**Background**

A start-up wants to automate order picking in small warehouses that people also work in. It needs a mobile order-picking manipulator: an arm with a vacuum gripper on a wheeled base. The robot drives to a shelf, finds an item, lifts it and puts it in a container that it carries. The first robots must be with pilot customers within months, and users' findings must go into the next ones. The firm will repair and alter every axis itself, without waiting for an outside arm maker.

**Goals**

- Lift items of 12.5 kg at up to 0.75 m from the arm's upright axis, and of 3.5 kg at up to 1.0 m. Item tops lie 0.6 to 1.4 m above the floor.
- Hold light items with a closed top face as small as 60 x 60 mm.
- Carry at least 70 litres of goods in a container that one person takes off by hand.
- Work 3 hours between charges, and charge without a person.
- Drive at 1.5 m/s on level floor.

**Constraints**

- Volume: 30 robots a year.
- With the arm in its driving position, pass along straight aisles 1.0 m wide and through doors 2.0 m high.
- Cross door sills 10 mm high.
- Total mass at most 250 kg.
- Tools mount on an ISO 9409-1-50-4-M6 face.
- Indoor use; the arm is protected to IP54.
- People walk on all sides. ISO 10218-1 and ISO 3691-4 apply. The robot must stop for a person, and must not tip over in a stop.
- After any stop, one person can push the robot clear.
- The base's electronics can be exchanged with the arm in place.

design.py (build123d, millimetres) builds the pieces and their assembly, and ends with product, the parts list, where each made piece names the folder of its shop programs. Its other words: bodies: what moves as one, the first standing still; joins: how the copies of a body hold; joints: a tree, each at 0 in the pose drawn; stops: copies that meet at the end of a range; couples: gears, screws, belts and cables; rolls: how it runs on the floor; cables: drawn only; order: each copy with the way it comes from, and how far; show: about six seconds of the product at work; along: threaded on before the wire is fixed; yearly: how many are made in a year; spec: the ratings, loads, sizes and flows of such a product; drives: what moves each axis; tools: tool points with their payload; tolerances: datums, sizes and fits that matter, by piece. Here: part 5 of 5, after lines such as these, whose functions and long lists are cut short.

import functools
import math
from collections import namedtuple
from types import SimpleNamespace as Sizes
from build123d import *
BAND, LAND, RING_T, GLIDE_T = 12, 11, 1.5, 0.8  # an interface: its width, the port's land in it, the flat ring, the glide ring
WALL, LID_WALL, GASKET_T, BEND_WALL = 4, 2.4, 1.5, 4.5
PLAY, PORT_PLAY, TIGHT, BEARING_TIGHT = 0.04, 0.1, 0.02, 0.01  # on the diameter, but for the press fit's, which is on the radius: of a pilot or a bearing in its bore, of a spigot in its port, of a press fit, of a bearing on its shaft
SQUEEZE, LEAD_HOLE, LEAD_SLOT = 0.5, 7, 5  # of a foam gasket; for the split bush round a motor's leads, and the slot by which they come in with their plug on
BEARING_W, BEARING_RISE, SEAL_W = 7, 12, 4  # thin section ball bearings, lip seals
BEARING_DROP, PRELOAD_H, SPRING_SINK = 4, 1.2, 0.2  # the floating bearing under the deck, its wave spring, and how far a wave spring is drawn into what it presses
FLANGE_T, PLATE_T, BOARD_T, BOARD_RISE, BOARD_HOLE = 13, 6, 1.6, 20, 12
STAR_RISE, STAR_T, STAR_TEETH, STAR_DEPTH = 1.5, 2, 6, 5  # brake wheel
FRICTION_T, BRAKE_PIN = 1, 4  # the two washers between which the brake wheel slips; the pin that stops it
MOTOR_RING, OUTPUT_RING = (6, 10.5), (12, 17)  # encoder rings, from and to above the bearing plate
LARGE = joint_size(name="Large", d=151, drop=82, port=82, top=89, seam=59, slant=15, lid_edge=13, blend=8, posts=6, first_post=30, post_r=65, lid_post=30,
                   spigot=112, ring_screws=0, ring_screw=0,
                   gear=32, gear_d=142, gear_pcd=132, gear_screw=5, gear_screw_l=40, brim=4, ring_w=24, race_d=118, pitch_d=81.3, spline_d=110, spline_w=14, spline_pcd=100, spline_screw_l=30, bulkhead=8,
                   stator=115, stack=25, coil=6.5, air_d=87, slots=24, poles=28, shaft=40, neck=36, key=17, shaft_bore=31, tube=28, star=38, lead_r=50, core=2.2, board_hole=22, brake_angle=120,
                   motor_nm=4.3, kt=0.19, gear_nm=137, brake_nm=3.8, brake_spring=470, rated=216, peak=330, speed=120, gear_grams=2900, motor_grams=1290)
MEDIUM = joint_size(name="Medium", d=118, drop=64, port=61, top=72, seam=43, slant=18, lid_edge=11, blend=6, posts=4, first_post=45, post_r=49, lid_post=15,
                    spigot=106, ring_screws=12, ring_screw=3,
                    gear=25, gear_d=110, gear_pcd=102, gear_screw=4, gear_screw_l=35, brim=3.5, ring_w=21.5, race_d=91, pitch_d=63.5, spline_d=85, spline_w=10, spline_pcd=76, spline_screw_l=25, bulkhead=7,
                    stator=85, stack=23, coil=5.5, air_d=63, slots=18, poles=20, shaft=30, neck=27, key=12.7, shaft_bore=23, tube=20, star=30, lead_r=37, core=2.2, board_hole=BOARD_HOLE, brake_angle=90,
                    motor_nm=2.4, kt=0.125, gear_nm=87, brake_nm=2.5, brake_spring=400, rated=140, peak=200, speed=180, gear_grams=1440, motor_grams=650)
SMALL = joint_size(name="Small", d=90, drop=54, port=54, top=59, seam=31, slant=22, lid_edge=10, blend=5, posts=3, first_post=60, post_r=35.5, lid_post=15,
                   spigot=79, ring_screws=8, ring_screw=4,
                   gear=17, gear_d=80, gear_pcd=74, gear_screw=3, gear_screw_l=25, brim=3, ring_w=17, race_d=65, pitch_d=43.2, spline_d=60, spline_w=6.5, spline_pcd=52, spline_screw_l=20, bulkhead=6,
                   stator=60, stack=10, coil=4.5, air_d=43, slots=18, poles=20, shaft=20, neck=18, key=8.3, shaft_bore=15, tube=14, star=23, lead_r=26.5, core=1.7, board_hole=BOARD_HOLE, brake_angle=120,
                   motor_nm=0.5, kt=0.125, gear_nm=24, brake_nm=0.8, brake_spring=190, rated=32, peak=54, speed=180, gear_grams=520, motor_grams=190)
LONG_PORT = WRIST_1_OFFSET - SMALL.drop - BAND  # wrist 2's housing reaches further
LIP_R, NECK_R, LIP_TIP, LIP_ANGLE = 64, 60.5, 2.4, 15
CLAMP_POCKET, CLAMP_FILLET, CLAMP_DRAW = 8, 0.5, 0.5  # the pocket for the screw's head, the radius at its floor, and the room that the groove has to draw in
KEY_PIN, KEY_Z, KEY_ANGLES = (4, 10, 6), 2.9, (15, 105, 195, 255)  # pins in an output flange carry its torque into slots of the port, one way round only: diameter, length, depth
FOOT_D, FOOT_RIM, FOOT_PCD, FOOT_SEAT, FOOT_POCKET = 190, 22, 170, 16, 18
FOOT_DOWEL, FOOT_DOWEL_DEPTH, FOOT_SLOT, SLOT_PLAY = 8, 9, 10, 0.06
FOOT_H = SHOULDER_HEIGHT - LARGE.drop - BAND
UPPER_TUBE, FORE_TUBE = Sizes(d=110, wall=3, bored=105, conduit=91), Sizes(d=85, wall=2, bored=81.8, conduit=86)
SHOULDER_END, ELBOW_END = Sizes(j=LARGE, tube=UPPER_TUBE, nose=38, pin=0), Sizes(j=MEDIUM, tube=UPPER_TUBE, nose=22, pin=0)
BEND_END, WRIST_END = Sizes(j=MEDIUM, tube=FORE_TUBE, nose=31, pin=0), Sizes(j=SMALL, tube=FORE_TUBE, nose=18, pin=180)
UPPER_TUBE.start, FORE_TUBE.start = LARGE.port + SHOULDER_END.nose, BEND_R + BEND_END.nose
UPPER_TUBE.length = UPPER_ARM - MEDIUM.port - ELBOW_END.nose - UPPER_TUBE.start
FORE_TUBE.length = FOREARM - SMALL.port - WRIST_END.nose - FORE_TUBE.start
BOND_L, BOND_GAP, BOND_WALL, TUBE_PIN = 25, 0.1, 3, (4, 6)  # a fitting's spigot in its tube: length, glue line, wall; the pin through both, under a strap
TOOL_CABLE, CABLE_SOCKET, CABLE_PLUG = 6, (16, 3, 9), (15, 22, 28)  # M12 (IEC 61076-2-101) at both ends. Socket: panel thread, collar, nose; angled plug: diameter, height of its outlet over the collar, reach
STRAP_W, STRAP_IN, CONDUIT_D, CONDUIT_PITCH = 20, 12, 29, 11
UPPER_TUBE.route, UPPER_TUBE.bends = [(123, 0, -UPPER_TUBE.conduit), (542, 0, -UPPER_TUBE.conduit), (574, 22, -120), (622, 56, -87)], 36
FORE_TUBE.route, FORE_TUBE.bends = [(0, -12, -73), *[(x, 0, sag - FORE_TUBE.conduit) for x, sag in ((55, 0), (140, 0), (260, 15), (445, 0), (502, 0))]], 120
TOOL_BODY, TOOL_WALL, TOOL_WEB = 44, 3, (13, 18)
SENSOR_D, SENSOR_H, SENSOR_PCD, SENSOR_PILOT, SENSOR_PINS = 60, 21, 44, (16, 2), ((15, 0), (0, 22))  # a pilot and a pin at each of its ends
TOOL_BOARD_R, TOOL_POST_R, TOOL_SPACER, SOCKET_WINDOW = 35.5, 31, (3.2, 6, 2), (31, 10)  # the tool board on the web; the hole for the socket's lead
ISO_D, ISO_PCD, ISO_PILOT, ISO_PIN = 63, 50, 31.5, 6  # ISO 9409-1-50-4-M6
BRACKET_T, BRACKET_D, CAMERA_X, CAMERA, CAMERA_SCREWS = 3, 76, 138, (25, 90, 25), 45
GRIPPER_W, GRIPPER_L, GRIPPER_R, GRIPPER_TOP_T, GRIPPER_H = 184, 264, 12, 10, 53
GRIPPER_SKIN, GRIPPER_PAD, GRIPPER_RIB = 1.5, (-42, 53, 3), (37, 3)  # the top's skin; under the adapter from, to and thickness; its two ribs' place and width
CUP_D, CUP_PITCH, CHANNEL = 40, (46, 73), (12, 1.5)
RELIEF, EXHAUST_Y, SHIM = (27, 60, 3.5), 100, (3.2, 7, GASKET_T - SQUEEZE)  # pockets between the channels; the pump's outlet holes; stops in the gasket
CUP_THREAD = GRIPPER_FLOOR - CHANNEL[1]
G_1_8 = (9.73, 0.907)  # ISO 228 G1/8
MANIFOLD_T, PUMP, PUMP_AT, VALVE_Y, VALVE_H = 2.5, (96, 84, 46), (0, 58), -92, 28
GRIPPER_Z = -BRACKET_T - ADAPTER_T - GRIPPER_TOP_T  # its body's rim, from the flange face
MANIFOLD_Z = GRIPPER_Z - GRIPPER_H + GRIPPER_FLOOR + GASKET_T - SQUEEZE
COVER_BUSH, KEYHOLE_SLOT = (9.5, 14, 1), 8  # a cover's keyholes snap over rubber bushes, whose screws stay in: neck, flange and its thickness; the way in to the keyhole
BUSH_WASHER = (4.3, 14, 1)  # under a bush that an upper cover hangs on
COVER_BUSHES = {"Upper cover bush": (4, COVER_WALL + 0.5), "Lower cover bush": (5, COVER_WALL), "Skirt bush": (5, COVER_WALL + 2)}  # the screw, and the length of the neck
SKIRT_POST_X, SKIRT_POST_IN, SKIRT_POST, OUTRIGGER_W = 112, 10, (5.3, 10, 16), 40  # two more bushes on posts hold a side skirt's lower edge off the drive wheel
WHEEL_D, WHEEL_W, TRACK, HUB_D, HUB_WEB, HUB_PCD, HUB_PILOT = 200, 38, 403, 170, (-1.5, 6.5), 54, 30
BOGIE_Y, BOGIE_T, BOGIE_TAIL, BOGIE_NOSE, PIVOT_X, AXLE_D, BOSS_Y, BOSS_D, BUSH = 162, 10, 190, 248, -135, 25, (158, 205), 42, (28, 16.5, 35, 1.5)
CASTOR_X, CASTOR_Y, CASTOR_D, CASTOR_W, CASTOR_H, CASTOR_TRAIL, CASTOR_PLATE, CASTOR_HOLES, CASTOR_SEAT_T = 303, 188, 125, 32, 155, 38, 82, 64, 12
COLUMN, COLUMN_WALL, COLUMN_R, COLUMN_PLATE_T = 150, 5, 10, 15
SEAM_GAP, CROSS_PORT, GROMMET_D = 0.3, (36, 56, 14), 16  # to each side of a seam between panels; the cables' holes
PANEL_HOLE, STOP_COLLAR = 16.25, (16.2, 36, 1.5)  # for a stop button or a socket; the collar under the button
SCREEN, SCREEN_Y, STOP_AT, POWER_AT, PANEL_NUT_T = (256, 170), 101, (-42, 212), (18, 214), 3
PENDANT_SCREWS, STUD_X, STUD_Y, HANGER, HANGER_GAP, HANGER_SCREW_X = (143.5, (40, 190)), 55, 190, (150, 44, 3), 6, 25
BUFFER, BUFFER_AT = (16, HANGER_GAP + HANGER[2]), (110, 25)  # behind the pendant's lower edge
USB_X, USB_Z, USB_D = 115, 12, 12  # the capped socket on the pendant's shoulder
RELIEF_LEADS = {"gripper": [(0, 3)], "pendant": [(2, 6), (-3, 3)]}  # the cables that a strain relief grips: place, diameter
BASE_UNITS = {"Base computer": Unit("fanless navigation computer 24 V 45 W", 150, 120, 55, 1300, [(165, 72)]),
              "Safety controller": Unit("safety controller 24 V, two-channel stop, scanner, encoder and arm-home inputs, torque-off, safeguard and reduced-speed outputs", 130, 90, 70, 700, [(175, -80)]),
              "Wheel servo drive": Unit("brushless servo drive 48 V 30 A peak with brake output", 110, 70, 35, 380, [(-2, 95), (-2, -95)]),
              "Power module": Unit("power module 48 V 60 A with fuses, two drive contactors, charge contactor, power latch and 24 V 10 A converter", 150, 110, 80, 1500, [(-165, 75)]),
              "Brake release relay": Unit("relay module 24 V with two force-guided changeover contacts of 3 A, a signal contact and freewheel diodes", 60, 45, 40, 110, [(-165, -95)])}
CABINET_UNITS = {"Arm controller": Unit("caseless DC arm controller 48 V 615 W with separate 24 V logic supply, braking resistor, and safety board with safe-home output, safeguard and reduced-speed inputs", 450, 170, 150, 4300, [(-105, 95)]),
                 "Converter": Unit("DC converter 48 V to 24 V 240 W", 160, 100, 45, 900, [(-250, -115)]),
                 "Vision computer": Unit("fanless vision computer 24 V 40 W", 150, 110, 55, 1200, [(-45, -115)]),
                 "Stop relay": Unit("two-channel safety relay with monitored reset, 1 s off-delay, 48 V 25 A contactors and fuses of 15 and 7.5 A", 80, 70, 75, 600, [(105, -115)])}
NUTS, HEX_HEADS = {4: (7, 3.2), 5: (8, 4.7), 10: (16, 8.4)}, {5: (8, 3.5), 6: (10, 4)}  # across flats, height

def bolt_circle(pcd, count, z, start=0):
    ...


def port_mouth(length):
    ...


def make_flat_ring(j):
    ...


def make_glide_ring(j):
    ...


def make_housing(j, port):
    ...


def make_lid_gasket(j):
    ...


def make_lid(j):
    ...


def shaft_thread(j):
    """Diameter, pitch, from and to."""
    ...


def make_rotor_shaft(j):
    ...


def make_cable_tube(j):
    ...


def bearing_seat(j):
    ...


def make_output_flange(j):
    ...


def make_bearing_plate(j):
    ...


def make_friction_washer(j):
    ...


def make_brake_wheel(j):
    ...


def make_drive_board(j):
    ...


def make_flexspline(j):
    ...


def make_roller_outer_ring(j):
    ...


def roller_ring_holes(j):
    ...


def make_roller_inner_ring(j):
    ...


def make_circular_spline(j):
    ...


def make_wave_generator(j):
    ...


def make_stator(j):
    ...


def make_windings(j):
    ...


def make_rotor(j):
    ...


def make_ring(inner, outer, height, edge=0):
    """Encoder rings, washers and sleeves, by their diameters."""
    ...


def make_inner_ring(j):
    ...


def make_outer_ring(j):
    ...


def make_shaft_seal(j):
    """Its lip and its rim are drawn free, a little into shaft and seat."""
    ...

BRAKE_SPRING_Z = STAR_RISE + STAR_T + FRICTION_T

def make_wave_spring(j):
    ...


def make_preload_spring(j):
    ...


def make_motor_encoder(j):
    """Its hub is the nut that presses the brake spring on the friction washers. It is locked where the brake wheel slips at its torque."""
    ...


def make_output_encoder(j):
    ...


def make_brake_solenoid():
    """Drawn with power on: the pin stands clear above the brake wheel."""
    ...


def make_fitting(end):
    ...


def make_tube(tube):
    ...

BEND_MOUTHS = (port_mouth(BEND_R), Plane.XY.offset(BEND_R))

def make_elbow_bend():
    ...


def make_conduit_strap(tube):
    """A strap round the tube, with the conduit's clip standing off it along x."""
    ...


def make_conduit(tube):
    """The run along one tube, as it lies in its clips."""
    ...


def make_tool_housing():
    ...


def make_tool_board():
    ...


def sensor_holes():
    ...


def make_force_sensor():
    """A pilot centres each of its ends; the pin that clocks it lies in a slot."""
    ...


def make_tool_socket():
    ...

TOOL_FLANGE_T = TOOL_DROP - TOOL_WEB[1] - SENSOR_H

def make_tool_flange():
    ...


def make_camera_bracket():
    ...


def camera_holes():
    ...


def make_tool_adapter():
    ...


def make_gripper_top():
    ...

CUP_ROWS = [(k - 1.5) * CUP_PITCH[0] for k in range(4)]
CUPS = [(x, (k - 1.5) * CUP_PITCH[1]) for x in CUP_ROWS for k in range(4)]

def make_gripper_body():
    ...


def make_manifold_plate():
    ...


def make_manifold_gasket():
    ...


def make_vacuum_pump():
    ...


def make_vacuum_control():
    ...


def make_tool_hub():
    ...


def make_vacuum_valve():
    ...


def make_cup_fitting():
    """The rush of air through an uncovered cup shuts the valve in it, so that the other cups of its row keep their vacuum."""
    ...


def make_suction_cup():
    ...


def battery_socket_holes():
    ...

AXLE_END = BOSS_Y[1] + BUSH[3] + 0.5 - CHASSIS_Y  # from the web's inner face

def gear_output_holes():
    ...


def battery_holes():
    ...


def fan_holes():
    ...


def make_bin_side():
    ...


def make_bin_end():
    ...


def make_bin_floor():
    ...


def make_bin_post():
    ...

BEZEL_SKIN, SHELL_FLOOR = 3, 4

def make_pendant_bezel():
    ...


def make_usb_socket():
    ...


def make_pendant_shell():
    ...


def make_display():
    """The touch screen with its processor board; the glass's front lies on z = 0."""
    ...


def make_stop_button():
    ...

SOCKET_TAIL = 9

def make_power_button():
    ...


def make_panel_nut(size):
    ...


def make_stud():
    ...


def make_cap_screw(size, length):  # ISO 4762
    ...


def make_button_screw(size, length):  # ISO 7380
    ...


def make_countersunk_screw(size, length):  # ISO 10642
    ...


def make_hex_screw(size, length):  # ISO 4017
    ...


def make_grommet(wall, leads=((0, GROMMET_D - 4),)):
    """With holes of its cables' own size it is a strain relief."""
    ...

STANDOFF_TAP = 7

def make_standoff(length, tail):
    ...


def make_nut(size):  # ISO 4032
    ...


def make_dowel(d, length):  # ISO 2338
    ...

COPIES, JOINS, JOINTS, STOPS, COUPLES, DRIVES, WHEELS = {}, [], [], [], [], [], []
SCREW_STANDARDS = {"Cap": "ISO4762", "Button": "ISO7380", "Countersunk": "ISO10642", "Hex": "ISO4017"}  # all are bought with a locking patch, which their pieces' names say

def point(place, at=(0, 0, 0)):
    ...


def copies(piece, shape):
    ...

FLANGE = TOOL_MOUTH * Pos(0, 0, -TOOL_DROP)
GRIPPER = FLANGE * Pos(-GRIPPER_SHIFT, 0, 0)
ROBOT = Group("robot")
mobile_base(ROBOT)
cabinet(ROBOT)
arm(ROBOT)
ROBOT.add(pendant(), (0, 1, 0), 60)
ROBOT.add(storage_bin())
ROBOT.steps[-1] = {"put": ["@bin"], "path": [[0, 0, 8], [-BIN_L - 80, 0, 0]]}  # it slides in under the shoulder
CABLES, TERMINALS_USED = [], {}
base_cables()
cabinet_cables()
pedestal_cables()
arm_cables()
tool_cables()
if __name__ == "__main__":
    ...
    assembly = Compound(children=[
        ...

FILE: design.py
        *copies("Medium cross roller outer ring", make_roller_outer_ring(MEDIUM)),  # Medium cross roller outer ring
        *copies("Medium cross roller inner ring", make_roller_inner_ring(MEDIUM)),  # Medium cross roller inner ring
        *copies("Medium circular spline", make_circular_spline(MEDIUM)),  # Medium circular spline
        *copies("Medium wave generator", make_wave_generator(MEDIUM)),  # Medium wave generator
        *copies("Medium output flange", make_output_flange(MEDIUM)),  # Medium output flange
        *copies("Medium cable tube", make_cable_tube(MEDIUM)),  # Medium cable tube
        *copies("Medium glide ring", make_glide_ring(MEDIUM)),  # Medium glide ring
        *copies("Medium brake wheel", make_brake_wheel(MEDIUM)),  # Medium brake wheel
        *copies("Medium friction washer", make_friction_washer(MEDIUM)),  # Medium friction washer
        *copies("Medium brake spring", make_wave_spring(MEDIUM)),  # Medium brake spring
        *copies("Medium motor encoder ring", make_motor_encoder(MEDIUM)),  # Medium motor encoder ring
        *copies("Medium output encoder ring", make_output_encoder(MEDIUM)),  # Medium output encoder ring
        *copies("Medium brake solenoid", make_brake_solenoid()),  # Medium brake solenoid
        *copies("Medium drive board", make_drive_board(MEDIUM)),  # Medium drive board
        *copies("Medium lid gasket", make_lid_gasket(MEDIUM)),  # Medium lid gasket
        *copies("Medium lid", make_lid(MEDIUM)),  # Medium lid
        *copies("Medium flat ring", make_flat_ring(MEDIUM)),  # Medium flat ring
        *copies("Elbow bend", make_elbow_bend()),  # Elbow bend
        *copies("Forearm tube", make_tube(FORE_TUBE)),  # Forearm tube
        *copies("Forearm conduit clip", make_conduit_strap(FORE_TUBE)),  # Forearm conduit clip
        *copies("Bend fitting", make_fitting(BEND_END)),  # Bend fitting
        *copies("Wrist fitting", make_fitting(WRIST_END)),  # Wrist fitting
        *copies("Small housing", make_housing(SMALL, SMALL.port)),  # Small housing
        *copies("Small shaft seal", make_shaft_seal(SMALL)),  # Small shaft seal
        *copies("Small motor stator", make_stator(SMALL)),  # Small motor stator
        *copies("Small motor windings", make_windings(SMALL)),  # Small motor windings
        *copies("Small rotor shaft", make_rotor_shaft(SMALL)),  # Small rotor shaft
        *copies("Small motor rotor", make_rotor(SMALL)),  # Small motor rotor
        *copies("Small bearing inner ring", make_inner_ring(SMALL)),  # Small bearing inner ring
        *copies("Small bearing outer ring", make_outer_ring(SMALL)),  # Small bearing outer ring
        *copies("Small bearing spring", make_preload_spring(SMALL)),  # Small bearing spring
        *copies("Small bearing plate", make_bearing_plate(SMALL)),  # Small bearing plate
        *copies("Small flexspline", make_flexspline(SMALL)),  # Small flexspline
        *copies("Small cross roller outer ring", make_roller_outer_ring(SMALL)),  # Small cross roller outer ring
        *copies("Small cross roller inner ring", make_roller_inner_ring(SMALL)),  # Small cross roller inner ring
        *copies("Small circular spline", make_circular_spline(SMALL)),  # Small circular spline
        *copies("Small wave generator", make_wave_generator(SMALL)),  # Small wave generator
        *copies("Small output flange", make_output_flange(SMALL)),  # Small output flange
        *copies("Small cable tube", make_cable_tube(SMALL)),  # Small cable tube
        *copies("Small glide ring", make_glide_ring(SMALL)),  # Small glide ring
        *copies("Small brake wheel", make_brake_wheel(SMALL)),  # Small brake wheel
        *copies("Small friction washer", make_friction_washer(SMALL)),  # Small friction washer
        *copies("Small brake spring", make_wave_spring(SMALL)),  # Small brake spring
        *copies("Small motor encoder ring", make_motor_encoder(SMALL)),  # Small motor encoder ring
        *copies("Small output encoder ring", make_output_encoder(SMALL)),  # Small output encoder ring
        *copies("Small brake solenoid", make_brake_solenoid()),  # Small brake solenoid
        *copies("Small drive board", make_drive_board(SMALL)),  # Small drive board
        *copies("Small lid gasket", make_lid_gasket(SMALL)),  # Small lid gasket
        *copies("Small lid", make_lid(SMALL)),  # Small lid
        *copies("Small flat ring", make_flat_ring(SMALL)),  # Small flat ring
        *copies("Wrist 2 housing", make_housing(SMALL, LONG_PORT)),  # Wrist 2 housing
        *copies("Tool housing", make_tool_housing()),  # Tool housing
        *copies("Tool socket", make_tool_socket()),  # Tool socket
        *copies("Force sensor", make_force_sensor()),  # Force sensor
        *copies("Board spacer", make_ring(*TOOL_SPACER)),  # Board spacer
        *copies("Tool board", make_tool_board()),  # Tool board
        *copies("Tool flange", make_tool_flange()),  # Tool flange
        *copies("Camera bracket", make_camera_bracket()),  # Camera bracket
        *copies("Tool adapter", make_tool_adapter()),  # Tool adapter
        *copies("Gripper top", make_gripper_top()),  # Gripper top
        *copies("Gripper strain relief", make_grommet(GRIPPER_SKIN, RELIEF_LEADS["gripper"])),  # Gripper strain relief
        *copies("Gripper body", make_gripper_body()),  # Gripper body
        *copies("Manifold gasket", make_manifold_gasket()),  # Manifold gasket
        *copies("Shim washer", make_ring(*SHIM)),  # Shim washer
        *copies("Manifold plate", make_manifold_plate()),  # Manifold plate
        *copies("Vacuum valve", make_vacuum_valve()),  # Vacuum valve
        *copies("Vacuum pump", make_vacuum_pump()),  # Vacuum pump
        *copies("Vacuum control", make_vacuum_control()),  # Vacuum control
        *copies("Tool hub", make_tool_hub()),  # Tool hub

        *copies("Cup fitting", make_cup_fitting()),  # Cup fitting
        *copies("Suction cup", make_suction_cup()),  # Suction cup
        *copies("Upper arm conduit", make_conduit(UPPER_TUBE)),  # Upper arm conduit
        *copies("Forearm conduit", make_conduit(FORE_TUBE)),  # Forearm conduit
        *copies("Pendant shell", make_pendant_shell()),  # Pendant shell
        *copies("Pendant strain relief", make_grommet(SHELL_FLOOR, RELIEF_LEADS["pendant"])),  # Pendant strain relief
        *copies("Pendant socket", make_usb_socket()),  # Pendant socket
        *copies("Pendant stud", make_stud()),  # Pendant stud
        *copies("Pendant bezel", make_pendant_bezel()),  # Pendant bezel
        *copies("Touch screen", make_display()),  # Touch screen
        *copies("Stop button", make_stop_button()),  # Stop button
        *copies("Panel nut M16", make_panel_nut(16)),  # Panel nut M16
        *copies("Power button", make_power_button()),  # Power button
        *copies("Panel nut M12", make_panel_nut(12)),  # Panel nut M12
        *copies("Bin floor", make_bin_floor()),  # Bin floor
        *copies("Bin post", make_bin_post()),  # Bin post
        *copies("Bin side", make_bin_side()),  # Bin side
        *copies("Bin end", make_bin_end()),  # Bin end
        *copies("Button screw M4x8, nylon patch lock", make_button_screw(4, 8)),  # Button screw M4x8, nylon patch lock
        *copies("Button screw M4x10, nylon patch lock", make_button_screw(4, 10)),  # Button screw M4x10, nylon patch lock
        *copies("Button screw M4x20, nylon patch lock", make_button_screw(4, 20)),  # Button screw M4x20, nylon patch lock
        *copies("Button screw M5x10, nylon patch lock", make_button_screw(5, 10)),  # Button screw M5x10, nylon patch lock
        *copies("Button screw M5x12, nylon patch lock", make_button_screw(5, 12)),  # Button screw M5x12, nylon patch lock
        *copies("Cap screw M3x5, nylon patch lock", make_cap_screw(3, 5)),  # Cap screw M3x5, nylon patch lock
        *copies("Cap screw M3x6, nylon patch lock", make_cap_screw(3, 6)),  # Cap screw M3x6, nylon patch lock
        *copies("Cap screw M3x8, nylon patch lock", make_cap_screw(3, 8)),  # Cap screw M3x8, nylon patch lock
        *copies("Cap screw M3x20, nylon patch lock", make_cap_screw(3, 20)),  # Cap screw M3x20, nylon patch lock
        *copies("Cap screw M3x25, nylon patch lock", make_cap_screw(3, 25)),  # Cap screw M3x25, nylon patch lock
        *copies("Cap screw M4x10, nylon patch lock", make_cap_screw(4, 10)),  # Cap screw M4x10, nylon patch lock
        *copies("Cap screw M4x16, nylon patch lock", make_cap_screw(4, 16)),  # Cap screw M4x16, nylon patch lock
        *copies("Cap screw M4x25, nylon patch lock", make_cap_screw(4, 25)),  # Cap screw M4x25, nylon patch lock
        *copies("Cap screw M4x35, nylon patch lock", make_cap_screw(4, 35)),  # Cap screw M4x35, nylon patch lock
        *copies("Cap screw M5x8, nylon patch lock", make_cap_screw(5, 8)),  # Cap screw M5x8, nylon patch lock
        *copies("Cap screw M5x10, nylon patch lock", make_cap_screw(5, 10)),  # Cap screw M5x10, nylon patch lock
        *copies("Cap screw M5x12, nylon patch lock", make_cap_screw(5, 12)),  # Cap screw M5x12, nylon patch lock
        *copies("Cap screw M5x30, nylon patch lock", make_cap_screw(5, 30)),  # Cap screw M5x30, nylon patch lock
        *copies("Cap screw M5x40, nylon patch lock", make_cap_screw(5, 40)),  # Cap screw M5x40, nylon patch lock
        *copies("Cap screw M6x12, nylon patch lock", make_cap_screw(6, 12)),  # Cap screw M6x12, nylon patch lock
        *copies("Cap screw M6x16, nylon patch lock", make_cap_screw(6, 16)),  # Cap screw M6x16, nylon patch lock
        *copies("Cap screw M6x20, nylon patch lock", make_cap_screw(6, 20)),  # Cap screw M6x20, nylon patch lock
        *copies("Cap screw M8x12, nylon patch lock", make_cap_screw(8, 12)),  # Cap screw M8x12, nylon patch lock
        *copies("Cap screw M8x16, nylon patch lock", make_cap_screw(8, 16)),  # Cap screw M8x16, nylon patch lock
        *copies("Cap screw M8x30, nylon patch lock", make_cap_screw(8, 30)),  # Cap screw M8x30, nylon patch lock
        *copies("Cap screw M8x70, nylon patch lock", make_cap_screw(8, 70)),  # Cap screw M8x70, nylon patch lock
        *copies("Cap screw M10x30, nylon patch lock", make_cap_screw(10, 30)),  # Cap screw M10x30, nylon patch lock
        *copies("Countersunk screw M3x6, nylon patch lock", make_countersunk_screw(3, 6)),  # Countersunk screw M3x6, nylon patch lock
        *copies("Countersunk screw M3x10, nylon patch lock", make_countersunk_screw(3, 10)),  # Countersunk screw M3x10, nylon patch lock
        *copies("Countersunk screw M4x10, nylon patch lock", make_countersunk_screw(4, 10)),  # Countersunk screw M4x10, nylon patch lock
        *copies("Countersunk screw M4x12, nylon patch lock", make_countersunk_screw(4, 12)),  # Countersunk screw M4x12, nylon patch lock
        *copies("Countersunk screw M4x16, nylon patch lock", make_countersunk_screw(4, 16)),  # Countersunk screw M4x16, nylon patch lock
        *copies("Countersunk screw M4x20, nylon patch lock", make_countersunk_screw(4, 20)),  # Countersunk screw M4x20, nylon patch lock
        *copies("Countersunk screw M6x12, nylon patch lock", make_countersunk_screw(6, 12)),  # Countersunk screw M6x12, nylon patch lock
        *copies("Dowel 4x6", make_dowel(*TUBE_PIN)),  # Dowel 4x6
        *copies("Dowel 4x10", make_dowel(*KEY_PIN[:2])),  # Dowel 4x10
        *copies("Dowel 6x16", make_dowel(6, 16)),  # Dowel 6x16
        *copies("Dowel 8x20", make_dowel(8, 20)),  # Dowel 8x20
        *copies("Hex screw M5x25, nylon patch lock", make_hex_screw(5, 25)),  # Hex screw M5x25, nylon patch lock
        *copies("Hex screw M6x12, nylon patch lock", make_hex_screw(6, 12)),  # Hex screw M6x12, nylon patch lock
        *copies("Nut M4", make_nut(4)),  # Nut M4
        *copies("Nut M5", make_nut(5)),  # Nut M5
        *copies("Nut M10", make_nut(10)),  # Nut M10
        *copies("Standoff M3x15", make_standoff(15, 6)),  # Standoff M3x15
        *copies("Standoff M3x20", make_standoff(20, 12)),  # Standoff M3x20
        *copies("Standoff M3x30", make_standoff(30, 6)),  # Standoff M3x30
        *copies("Washer M8", make_ring(8.4, 16, 1.6)),  # Washer M8
    ])


# ---------------------------------------------------------------- the product
STEEL, BAR_ALLOY, SHEET_ALLOY, CAST_ALLOY = "mild steel S235", "aluminium 6061-T6", "aluminium 5052-H32", "aluminium A356"
BLACK, SLATE, COVER_GREY, JOINT_GREY, LID_BLUE = "black paint", "#3f566b paint", "#454f5e plastic", "#55585c paint", "#9cc3d5"


def made(material, finish, *names):
    return {name: {"folder": name.lower().replace(" ", "_"), "material": material, "finish": finish} for name in names}


def sized(*pieces):
    return [f"{j.name} {piece}" for piece in pieces for j in (LARGE, MEDIUM, SMALL)]


def thread(male, d, pitch, start, end):
    return {"male": male, "d": d, "pitch": pitch, "from": [round(v, 3) for v in start], "to": [round(v, 3) for v in end]}


def bought(name, material, finish, grams, holes=(), threads=()):
    threads = [thread(False, *h.thread[:2], h.at, Vector(h.at) + Vector(h.way) * h.thread[2]) for h in holes if h.thread] + list(threads)
    return {"bought": name, "material": material, "finish": finish, "grams": round(grams, 1), **({"threads": threads} if threads else {})}


def standoff(length, tail):
    threads = [thread(True, 3, 0.5, (0, 0, 0), (0, 0, -tail)), thread(False, 3, 0.5, (0, 0, length), (0, 0, length - STANDOFF_TAP))]
    return bought(f"male-female hexagon standoff M3 x {length} + {tail}, 5.5 across flats, steel", "steel", "zinc steel", 0.2 * length, threads=threads)


def joint_units(j):
    gear = f"strain wave reducer, hat type size {j.gear}, 100 to 1, {j.gear_nm} N m, with crossed roller bearing"
    motor = f"frameless brushless motor {j.stator} x {j.stack}, 48 V, {j.motor_nm} N m, {j.kt} N m/A"
    bearing = f"thin section bearing {j.shaft} x {j.shaft + BEARING_RISE} x {BEARING_W}, radial, sealed, clearance C3"
    d, pitch, *_ = shaft_thread(j)
    units = {"flexspline": bought(gear, "steel", "ground steel", 0.09 * j.gear_grams),
             "cross roller outer ring": bought(gear, "bearing steel", "ground steel", 0.33 * j.gear_grams),
             "cross roller inner ring": bought(gear, "bearing steel", "ground steel", 0.35 * j.gear_grams, roller_ring_holes(j)),
             "circular spline": bought(gear, "steel", "blackened steel", 0.13 * j.gear_grams),
             "wave generator": bought(gear, "steel", "ground steel", 0.1 * j.gear_grams),
             "motor stator": bought(motor, "electrical steel", "steel", 0.5 * j.motor_grams),
             "motor windings": bought(motor, "copper", "copper", 0.25 * j.motor_grams),
             "motor rotor": bought(motor, "steel", "nickel", 0.25 * j.motor_grams),
             "bearing inner ring": bought(bearing, "bearing steel", "ground steel", 0.38 * j.shaft),
             "bearing outer ring": bought(bearing, "bearing steel", "ground steel", 0.42 * j.shaft),
             "shaft seal": bought(f"radial shaft seal {j.shaft + 5} x {j.shaft + BEARING_RISE} x {SEAL_W}, NBR", "rubber NBR", "black rubber", 0.1 * j.shaft),
             "bearing spring": bought(f"bearing preload wave spring {j.shaft + 7} x {j.shaft + BEARING_RISE - 0.4:g}, free height 2.4, {1.5 * j.shaft:g} N at {PRELOAD_H}", "spring steel", "steel", 0.03 * j.shaft) | {"flexible": True},
             "brake spring": bought(f"nested wave spring {j.neck + 0.5} x {j.neck + 8}, free height 2, {j.brake_spring} N at {MOTOR_RING[0] - BRAKE_SPRING_Z:g}", "spring steel", "steel", 0.08 * j.shaft) | {"flexible": True},
             "brake solenoid": bought(f"spring-applied pin brake solenoid 48 V 3 W with a hardened pin {BRAKE_PIN}, for {j.brake_nm} N m at the brake wheel", "steel", "zinc steel", 16),
             "motor encoder ring": bought(f"magnetic motor encoder ring on a lock nut M{d} x {pitch}", "steel", "blackened steel", j.star, threads=[thread(False, d, pitch, (0, 0, 0), (0, 0, MOTOR_RING[1] - MOTOR_RING[0]))]),
             "output encoder ring": bought(f"absolute magnetic output encoder ring on a steel hub, bore {j.tube - 1.4:g}", "steel", "blackened steel", j.star)}
    return {f"{j.name} {piece}": entry for piece, entry in units.items()}


CASTOR = f"twin-race swivel castor {CASTOR_D} x {CASTOR_W} with ball bearing wheel, 150 kg"
GEAR_MOTOR = "brushless planetary gear motor 48 V 400 W, 15 to 1, 20 N m, with encoder and 2 N m brake"
PIECES = {
    **made(STEEL, BLACK, "Chassis floor", "Chassis web", "Chassis bulkhead", "Chassis deck", "Chassis rail", "Chassis end", "Battery cradle", "Castor block", "Bogie arm", "Bogie boss", "Castor seat",
           "Cabinet floor", "Column", "Column plate", "Cross frame", "Gusset", "Side frame", "Seam post"),
    **made(STEEL, "zinc steel", "Traction weight", "Pendant hanger"),
    **made("steel C45", "steel", "Bogie axle", *sized("rotor shaft")),
    **made("stainless steel 304", "stainless steel", "Pendant stud"),
    **made("spring steel", "steel", *sized("brake wheel")),
    **made("phosphor bronze", "bronze", *sized("friction washer")),
    **made(SHEET_ALLOY, SLATE, "Deck", "End panel", "Near side panel", "Far side panel", "Pedestal cover", "Far pedestal cover", "Bin floor", "Bin side", "Bin end"),
    **made(SHEET_ALLOY, "#b9bec4 paint", "Top plate"),
    **made(BAR_ALLOY, BLACK, "Camera bracket"),
    **made(SHEET_ALLOY, "aluminium", "Manifold plate"),
    **made(BAR_ALLOY, SLATE, "Bin post"),
    **made("aluminium 7075-T6", "aluminium", "Clamp half"),
    **made(BAR_ALLOY, "aluminium", "Wheel hub", "Foot", "Upper arm tube", "Forearm tube", "Shoulder fitting", "Elbow fitting", "Bend fitting", "Wrist fitting",
           "Tool housing", "Tool flange", "Gripper body", *sized("output flange", "cable tube", "bearing plate")),
    **made(BAR_ALLOY, "#2a6496 paint", "Tool adapter"),
    **made(BAR_ALLOY, "#33363b paint", "Gripper top", "Pendant shell"),
    **made(BAR_ALLOY, f"{LID_BLUE} paint", "Pendant bezel"),
    **made(CAST_ALLOY, JOINT_GREY, "Wrist 2 housing", "Elbow bend", *sized("housing")),
    **made("ASA", f"{LID_BLUE} plastic", *sized("lid")),
    **made("PETG", "black plastic", "Corner bumper", "Control pod", "Sensor holder", "Upward camera mount", "Downward camera mount"),
    **made("ABS", COVER_GREY, "Lower side cover", "Lower end cover", "Upper side cover", "Upper front cover", "Upper rear cover"),
    **made("acrylic", "#ff1a2a plastic", "Side light guide", "End light guide"),
    **made("acrylic", "#c9d3dc plastic", "Side strip"),
    **made("PTFE", "black plastic", *sized("glide ring")),
    **made("rubber EPDM", "black rubber", *sized("flat ring")),
    **made("foam", "black rubber", "Manifold gasket", *sized("lid gasket")),  # closed-cell EPDM
    **made("FR4", "green plastic", *sized("drive board"), "Tool board"),
    **joint_units(LARGE), **joint_units(MEDIUM), **joint_units(SMALL),
    **{name: bought(unit.bought, "aluminium", "#2b2d30 paint", unit.grams) for name, unit in {**BASE_UNITS, **CABINET_UNITS}.items()},
    "Encoder reader": bought("two-track magnetic encoder read head 3.3 V, SPI", "PA6", "black plastic", 6),
    "Bogie bush": bought("flanged plain bush 25 x 28 x 16.5, steel-backed PTFE", "steel", "bronze", 20),
    "Axle washer": bought("heavy washer 8.4 x 32 x 3", "steel", "zinc steel", 18),
    "Castor plate": bought(CASTOR, "steel", "blackened steel", 250), "Castor fork": bought(CASTOR, "steel", "blackened steel", 520),
    "Castor wheel": bought(CASTOR, "PA6", "#2a2c30 plastic", 240), "Castor tyre": bought(CASTOR, "polyurethane", "#787c86 plastic", 130),
    "Wheel gear motor": bought(GEAR_MOTOR, "steel", BLACK, 3800), "Wheel gear motor output": bought(GEAR_MOTOR, "steel", "steel", 900, gear_output_holes()),
    "Drive tyre": bought(f"polyurethane tread ring {WHEEL_D} x {WHEEL_W}, bore {HUB_D}", "polyurethane", "#3a3c40 plastic", 600),
    "Battery": bought("lithium-ion battery 48 V 34 Ah with protection, fuse, thermistors and a disconnect switch with enable input", "aluminium", BLACK, 14000, battery_holes()),
    "Safety scanner": bought("safety laser scanner 24 V 4 W, 275 degrees", "PC", "#1c1c1e plastic", 670),
    "Depth camera": bought("stereo depth camera USB 5 V 2 W", "aluminium", "aluminium", 72, camera_holes()),
    "Proximity sensor": bought("optical proximity sensor 24 V, barrel 8, range 300, with a keyed plug on its lead", "PC", "black plastic", 8),
    "Signal lamp": bought("LED signal lamp 24 V 1 W, with a keyed plug on its lead", "PC", "#ffc4cc plastic", 12),
    "Side light strip": bought("side-emitting LED strip 24 V 5 W", "PVC", "#ff1a2a plastic", 12), "End light strip": bought("side-emitting LED strip 24 V 3 W", "PVC", "#ff1a2a plastic", 7),
    "Fan": bought("axial fan 80 x 25, 24 V 2 W, with threaded inserts", "PBT", "black plastic", 85, fan_holes()),
    "Fan filter": bought("fan filter 80 with a stainless steel mesh", "aluminium", "black paint", 10),
    "Charging contacts": bought("docking contact plate, two poles, 48 V 40 A", "PA6", "copper", 260),
    "Tool cable socket": bought("screened M12 panel socket, keyed, 12 pins for USB 3 and 24 V 3 A, with its lead", "brass", "nickel", 14,
                                threads=[thread(True, CABLE_SOCKET[0], 1, (0, 0, 0), (0, 0, -SOCKET_TAIL)), thread(True, 12, 1, (0, 0, sum(CABLE_SOCKET[1:])), (0, 0, CABLE_SOCKET[1]))]),
    "Tool cable plug": bought("screened M12 angled plug, keyed, 12 pins, moulded on a torsion-rated cable for USB 3 and 24 V 3 A", "PA6", "black plastic", 16, threads=[thread(False, 12, 1, (0, 0, 0), (0, 0, CABLE_SOCKET[2] + 2))]),
    "Stop collar": bought("yellow collar for an emergency stop button, {} x {} x {}".format(*STOP_COLLAR), "PA6", "#e8b020 plastic", 1),
    "Board spacer": bought("nylon spacer {} x {} x {}".format(*TOOL_SPACER), "PA6", "white plastic", 0.1),
    "Pendant socket": bought(f"USB-C panel socket {USB_D} with a rubber cap", "PA6", "black plastic", 5),
    "Tool hub": bought("USB 3 hub module 24 V with a 5 V 1 A camera port, a serial port and a fused 24 V outlet", "ABS", "black plastic", 20),
    **{name: bought(f"rubber cable grommet {name.split()[-1]}", "rubber EPDM", "black rubber", 1.5) for name in COPIES if name.startswith("Grommet")},
    **{name: bought(f"oblong rubber cable grommet {name.split()[-1]}", "rubber EPDM", "black rubber", 7) for name in COPIES if name.startswith("Window grommet")},
    **{f"{name.title()} strain relief": bought(f"split strain relief grommet {GROMMET_D}, for cables of {' and '.join(str(d) for _, d in leads)}", "TPE", "black rubber", 2) for name, leads in RELIEF_LEADS.items()},
    "Battery socket": bought("floating blind-mate battery socket 48 V 80 A with signal pins", "PA6", "black plastic", 60, battery_socket_holes()),
    "Shim washer": bought("shim washer 3.2 x 7 x 1", "steel", "steel", 0.2),
    "Lead bush": bought(f"split rubber cable grommet {LEAD_HOLE}x{PLATE_T}", "rubber EPDM", "black rubber", 0.2),
    **{name: bought(f"flanged rubber bush {COVER_BUSH[0]} x {neck:g} with a steel sleeve for M{size}", "rubber EPDM", "black rubber", 0.8) for name, (size, neck) in COVER_BUSHES.items()},
    "Bush washer": bought("large washer {} x {} x {}".format(*BUSH_WASHER), "steel", "zinc steel", 1.1),
    "Skirt post": bought("steel spacer {} x {} x {}".format(*SKIRT_POST), "steel", "zinc steel", 7),
    "Hanger spacer": bought(f"aluminium spacer 4.3 x 8 x {HANGER_GAP}", "aluminium", "aluminium", 0.6),
    "Touch screen": bought("12 inch touch screen with processor board, 24 V 10 W", "glass", "#aeb8ba plastic", 620),
    "Stop button": bought("emergency stop button 16, twist to release, two opening contacts", "PA6", "#c0281e plastic", 25, threads=[thread(True, 16, 1, (0, 0, 0), (0, 0, -12))]),
    **{name: bought(what, "stainless steel", colour, 8, threads=[thread(True, 12, 1, (0, 0, 0), (0, 0, -10))]) for name, what, colour in (
        ("Power button", "push button 12, lit, 24 V", "white plastic"), ("Reset button", "push button 12, lit blue, 24 V", "#3f7fd0 plastic"),
        ("Brake release button", "latching push button 12, lit, 24 V", "stainless steel"), ("Main key switch", "key switch 12, two positions, key free when off", "stainless steel"))},
    **{f"Panel nut M{d}": bought(f"panel nut M{d} x 1", "brass", "nickel", 2, threads=[thread(False, d, 1, (0, 0, 0), (0, 0, PANEL_NUT_T))]) for d in (12, 16)},
    **{f"{name} conduit clip": bought(f"conduit clip with a hook-and-loop strap for a {tube.d} tube", "PA6", "black plastic", 60) for name, tube in (("Upper arm", UPPER_TUBE), ("Forearm", FORE_TUBE))},
    **{f"{name} conduit": bought(f"slit corrugated cable conduit {CONDUIT_D}", "PA6", "black plastic", 110) for name in ("Upper arm", "Forearm")},
    "Force sensor": bought("six-axis force and torque sensor 24 V, RS-485, 500 N, 40 N m, fivefold overload", "aluminium", "aluminium", 190, sensor_holes()),
    "Tool socket": bought("M8 panel socket, 8 pins, 24 V 2 A", "brass", "nickel", 5, threads=[thread(True, 8, 1, (0, 0, 0), (0, 0, -WALL))]),
    "Vacuum pump": bought("brushless twin-head diaphragm vacuum pump 24 V 45 W, 60% vacuum, 32 l/min, with a membrane filter on its intake", "PA6", "black plastic", 480),
    "Vacuum control": bought("vacuum controller 24 V with a serial port, a pump output, four valve outputs and four switch inputs", "ABS", "black plastic", 35),
    "Vacuum valve": bought("3/2 solenoid vacuum valve 24 V 1 W with check valve and pressure switch, M5 with sealing ring", "brass", "nickel", 18, threads=[thread(True, 5, 0.8, (0, 0, 0), (0, 0, -3.5))]),
    "Cup fitting": bought("suction cup fitting G1/8 with sealing ring and a flow valve that shuts at 2 l/min", "aluminium", "aluminium", 4.5, threads=[thread(True, *G_1_8, (0, 0, 0), (0, 0, CUP_THREAD))]),
    "Suction cup": bought(f"bellows suction cup {CUP_D}, 1.5 folds, 42 N", "silicone", "#c3c7c9 plastic", 7),
    "Standoff M3x20": standoff(20, 12), "Standoff M3x30": standoff(30, 6), "Standoff M3x15": standoff(15, 6),
    **{f"Nut M{size}": {"bought": f"ISO4032 M{size}"} for size in NUTS},
    "Pendant buffer": {"bought": "FOOT {}x{}".format(*BUFFER)}, "Dowel 4x6": {"bought": "ISO2338 4x6"}, "Dowel 4x10": {"bought": "ISO2338 4x10"}, "Washer M8": {"bought": "ISO7089 M8"}, "Dowel 8x20": {"bought": "ISO2338 8x20"}, "Dowel 6x16": {"bought": "ISO2338 6x16"},
    **{name: {"bought": f"{SCREW_STANDARDS[name.split()[0]]} {name.split()[2].rstrip(',')}", "finish": "blackened steel"} for name in COPIES if " screw " in name},
}

for j in (LARGE, MEDIUM, SMALL):
    d, pitch, top, low = shaft_thread(j)
    PIECES[f"{j.name} rotor shaft"]["threads"] = [thread(True, d, pitch, (0, 0, top), (0, 0, low))]

PIECES["Pendant stud"]["threads"] = [thread(True, 5, 0.8, (0, 0, -10), (0, 0, -1.4))]

BODIES = {"base": []}
for piece, places in COPIES.items():
    for k, (body, _) in enumerate(places, 1):
        BODIES.setdefault(body, []).append(f"{piece}-{k}")

TOLERANCES = {}


def hold(piece, size, *points, **more):
    """The band of the round faces through these points."""
    TOLERANCES.setdefault(piece, {"general": "ISO 2768-mK", "features": []})["features"] += [{"at": [round(v, 3) for v in at], "size": size, **more} for at in points]


def hold_place(piece, place, *points):
    """How far the faces through these points may lie off their place."""
    TOLERANCES[piece]["features"] += [{"at": [round(v, 3) for v in at], "place": place} for at in points]


# ISO 9409-1: recess, rim and pin hole; the sensor's pilots centre the flange on the last axis
hold("Tool flange", "H7", (-ISO_PCD / 2, 0, 4), position=0.02)
hold("Tool flange", "H7", (ISO_PILOT / 2, 0, 3))
hold("Tool flange", "h8", (ISO_D / 2, 0, 3))
hold("Tool flange", "h7", (SENSOR_PILOT[0] / 2 - TIGHT / 2, 0, TOOL_FLANGE_T + 1))
TOLERANCES["Tool flange"]["datums"] = [[0, ISO_D / 2 - 2, 0], [ISO_PILOT / 2, 0, 3]]
hold("Tool housing", "H7", (-SENSOR_PILOT[0] / 2, 0, -sum(TOOL_WEB) / 2), (SMALL.spigot / 2, 0, 3))
hold("Tool adapter", "h8", (ISO_PILOT / 2 - PLAY / 2, 0, BRACKET_T + 2))
hold("Foot", "H8", (LARGE.spigot / 2, 0, FOOT_H + 2))
hold("Elbow bend", "H8", *[tuple(mouth.from_local_coords((MEDIUM.spigot / 2, 0, 3))) for mouth in BEND_MOUTHS])
for j in (LARGE, MEDIUM, SMALL):  # bearing seats and press fits; the pilot of the circular spline; spigots and ports; the seats of gear, shaft seal, stator and bearing plate
    journal = (j.shaft + BEARING_TIGHT) / 2
    hold(f"{j.name} rotor shaft", "js5", (-journal, 0, j.face - 3), (-journal, 0, j.deck), ra=0.4)
    hold(f"{j.name} rotor shaft", "js6", (-j.shaft / 2 - 1 - TIGHT, 0, j.face + 3), ra=0.8)
    hold(f"{j.name} rotor shaft", "h8", (-j.shaft / 2 - 2.97, 0, j.stack_z + 3), (-j.neck / 2, 0, j.plate + STAR_RISE + 1))
    hold(f"{j.name} cable tube", "js6", (-j.tube / 2 - TIGHT, 0, j.face - FLANGE_T + 2), ra=0.8)
    hold(f"{j.name} output flange", "JS6", (-bearing_seat(j), 0, FLANGE_T - 3), (-j.tube / 2, 0, 2.5), (-j.spline_d / 2, 0, FLANGE_T + 1), ra=0.8)
    hold(f"{j.name} output flange", "h8", (PORT_PLAY / 2 - j.spigot / 2, 0, 3))
    hold(f"{j.name} bearing plate", "JS6", (-bearing_seat(j), 0, j.deck), ra=0.8)
    hold(f"{j.name} bearing plate", "h7", (WALL + PLAY / 2 - j.r, 0, j.deck + PLATE_T / 2))
    for housing, port in [(f"{j.name} housing", j.port)] + [("Wrist 2 housing", LONG_PORT)] * (j is SMALL):
        hold(housing, "H8", (-j.gear_d / 2, 0, j.seat - 5), (-(j.shaft + BEARING_RISE) / 2, 0, j.seat + SEAL_W / 2), (-j.stator / 2 - 0.03, 0, j.stack_z + 3), (WALL - j.r, 0, j.deck + PLATE_T / 2), (port + 3, 0, j.spigot / 2))
for name, end in (("Shoulder", SHOULDER_END), ("Elbow", ELBOW_END), ("Bend", BEND_END), ("Wrist", WRIST_END)):
    hold(f"{name} fitting", "h8", (PORT_PLAY / 2 - end.j.spigot / 2, 0, 3), (0, end.tube.bored / 2 - BOND_GAP, end.nose + 5))
for name, tube in (("Upper arm", UPPER_TUBE), ("Forearm", FORE_TUBE)):
    hold(f"{name} tube", "H9", *[(tube.bored / 2, 0, z) for z in (5, tube.length - 5)])
# The clamps' lips and grooves are machined to the fine class, 0.05 each way on their widths: two lips and the groove take 0.28 of the clamp's draw at most
LIPS = {"Foot": (Plane.XY.offset(FOOT_H), -1), "Large housing": (port_mouth(LARGE.port), -1), "Large output flange": (Plane.XY, 1), "Shoulder fitting": (Plane.XY, 1)}
for piece, (mouth, side) in LIPS.items():
    hold(piece, "h9", tuple(mouth.from_local_coords((-LIP_R, 0, (LAND + side * LIP_TIP) / 2))))
hold("Clamp half", "H9", (0, LIP_R + CLAMP_DRAW, 0))
for piece in (*LIPS, "Clamp half"):
    TOLERANCES[piece]["general"] = "ISO 2768-fH"
# The foot's dowels: the hole places the arm, the slot's flanks clock it
hold("Column plate", "H7", *bolt_circle(FOOT_PCD, 2, COLUMN_PLATE_T / 2), position=0.2)
hold("Foot", "H8", (FOOT_PCD / 2, 0, FOOT_DOWEL_DEPTH / 2), position=0.2)
hold_place("Foot", 0.02, *[(-FOOT_PCD / 2, side * (FOOT_DOWEL + SLOT_PLAY) / 2, FOOT_DOWEL_DEPTH / 2) for side in (-1, 1)])
# Running gear: journal and seat of the plain bushes, and the hub's bore on the gear motor's pilot
hold("Bogie axle", "h8", (AXLE_D / 2 - PLAY / 2, 0, AXLE_END / 2), ra=0.8)
hold("Bogie boss", "H7", (BUSH[0] / 2, 0, BUSH[1] / 2))
hold("Wheel hub", "H8", (HUB_PILOT / 2, 0, sum(HUB_WEB) / 2))
hold("Wheel hub", "h9", (HUB_D / 2 - 0.05, 0, 0))

product = {
    "name": "Mobile order-picking manipulator: six-axis cobot arm with a vacuum gripper on a wheeled base",
    "yearly": 30,
    "pieces": PIECES, "bodies": BODIES, "joins": JOINS, "joints": JOINTS, "stops": STOPS, "couples": COUPLES, "drives": DRIVES, "tolerances": TOLERANCES,
    "rolls": {"along": [1, 0, 0], "wheels": WHEELS},
    "tools": [{"on": "Tool flange-1", "at": point(FLANGE), "payload_kg": 12.5}],
    # The arm controller's safety limits. The arm's moment stays under the shoulder's rated 216 N m (12.5 kg out to 0.85 m, 4 kg at 1.3 m); 311 N m tip the robot sideways over castors that have swung in.
    #   Speed and slewing torque, in a stop too, fall evenly as that moment rises from 60 to 216 N m:
    #   tool and elbow from 1 to 0.5 m/s, so that brakes that fall in at once heel the robot by 1.4 degrees at most, and it settles back;
    #   the torque at the foot from 50 to 23 N m, two thirds of the 74 to 35 N m that the drive tyres hold at a friction of 0.6, with 307 to 146 N on the lighter one.
    #   Each joint can turn through its whole range. While the tool cable is plugged in, the base works in one full turn, -90 to 270 degrees from where it stands here, which twists the loop
    #   of 1.15 m by 160 degrees a metre; the upper arm stays above the pedestal; and the three wrist joints together turn 190 degrees at most.
    # Rails. 48 V, 60 A: battery with its fuse and disconnect > its socket > power module > each wheel drive, 30 A peak, through the module's two contactors; > stop relay.
    #   48 V, 35 A: charging contacts > the power module's charge contactor > battery.
    #   48 V, 15 A fuse: stop relay's two contactors > arm controller's power stage > harness of 1.5 mm2 on XT30 plugs (15 A, 30 at peak) through the boards of base and shoulder to the elbow's.
    #   48 V, 7 A fuse on the elbow's board > harness of 0.75 mm2 on Micro-Fit plugs (8.5 A) through the wrists' boards to the tool board. The RS-485 pair runs beside it on GH plugs.
    #   24 V, 10 A: power module, ahead of its contactors > base computer, safety controller, scanners, lamps, light strips, proximity sensors, control pod, brake release relay; 5 V to the front cameras by USB.
    #   24 V, 10 A: converter, fed by a 7.5 A fuse ahead of the contactors > arm controller's logic and pendant, stop relay, vision computer, fan.
    #   24 V, 3 A and USB 3: vision computer > socket on the pedestal > tool cable, with a plug at each end > socket on the gripper > tool hub > wrist camera (5 V), and > vacuum control > pump, four valves.
    #   24 V, 2.5 A: made on the tool board from 48 V > force sensor, and the tool socket with its bus pair, two inputs and two outputs. 12 V and 3.3 V: made on each drive board.
    # Each arm motor: three leads to its board's half bridges, 15, 15 and 3.4 A rated, 23, 21 and 5.7 A at peak torque, on MR30 (15 A, 30 at peak) or VH plugs (10 A); 40 V of back EMF at top speed.
    #   Its brake: two leads to the board's switch. Its encoder reader: seven, with 3.3 V and SPI.
    # Each wheel motor: a cable of phases and one of the encoder to its servo drive, and one of its 24 V brake, 0.5 A, through the brake release relay to the drive's brake output.
    # Main key switch: through the socket's signal pins it opens the battery's disconnect, and all rails are dead. The pod's power button works the power module's latch, the pendant's starts the arm controller.
    # Emergency stop: the three buttons (pendant, pedestal's front and far side) lie in series, on two channels, to the stop relay and on to the safety controller, which has the wheel drives' torque-off inputs.
    #   Arm and wheels brake under power, and after 1 s the contactors drop and the brakes fall in (stop category 1); controllers and pendant stay on. Only the reset button closes the contactors again.
    # Protective stop: a scanner's field > safety controller > the wheel drives' stop and torque-off, and the arm controller's reduced-speed and safeguard inputs.
    #   It passes by the stop relay: the contactors stay in, and the robot goes on by itself 2 s after the field is clear.
    # Arm drawn in over the bin: the arm controller's safe-home output, from the joints' encoders, on two channels > safety controller. Without it the wheels' torque is off and their brakes are in.
    # Brake release button > its relay, which changes both wheel brakes over from the drives to the power module's 24 V, after any stop too; its signal contact has the safety controller keep the torque off.
    "cables": CABLES,
    "order": ROBOT.steps,
    "show": [{"move": {"roll": 450}, "seconds": 1},
             {"move": {"base": 110, "wrist 3": 45}, "seconds": 1.1},
             {"move": {"shoulder": 45, "elbow": -30, "wrist 1": 17, "wrist 2": 25}, "seconds": 0.8},
             {"move": {"shoulder": 60, "elbow": -21, "wrist 1": 41, "wrist 2": 0, "wrist 3": 90}, "seconds": 0.5},
             {"move": {"shoulder": 0, "elbow": 0, "wrist 1": 2}, "seconds": 1.2},
             {"move": {"base": 0, "wrist 3": 0}, "seconds": 1.1},
             {"move": {"shoulder": 9, "elbow": 39, "wrist 1": 50}, "seconds": 0.6},
             {"move": {"shoulder": 0, "elbow": 0, "wrist 1": 0}, "seconds": 0.6}],
    "spec": {"grams": 195000,  # an estimate: base with battery 97 kg, arm 33.5, gripper 2.5, and the cabinet with its controls
             "volts": 48, "watts": 550, "run_hours": 3,
             "flows": [{"of": "air", "bar": 0.6, "bore": 2, "in": point(GRIPPER, (row, CUPS[0][1], GRIPPER_Z - GRIPPER_H - 20)),  # suction, from a cup of each row through its valve
                        "out": point(GRIPPER, (row, VALVE_Y, MANIFOLD_Z + MANIFOLD_T + VALVE_H - 2))} for row in CUP_ROWS],
             "mates": [["Foot-1", f"PCD {FOOT_PCD}"], ["Tool flange-1", f"PCD {ISO_PCD}"]]},
}
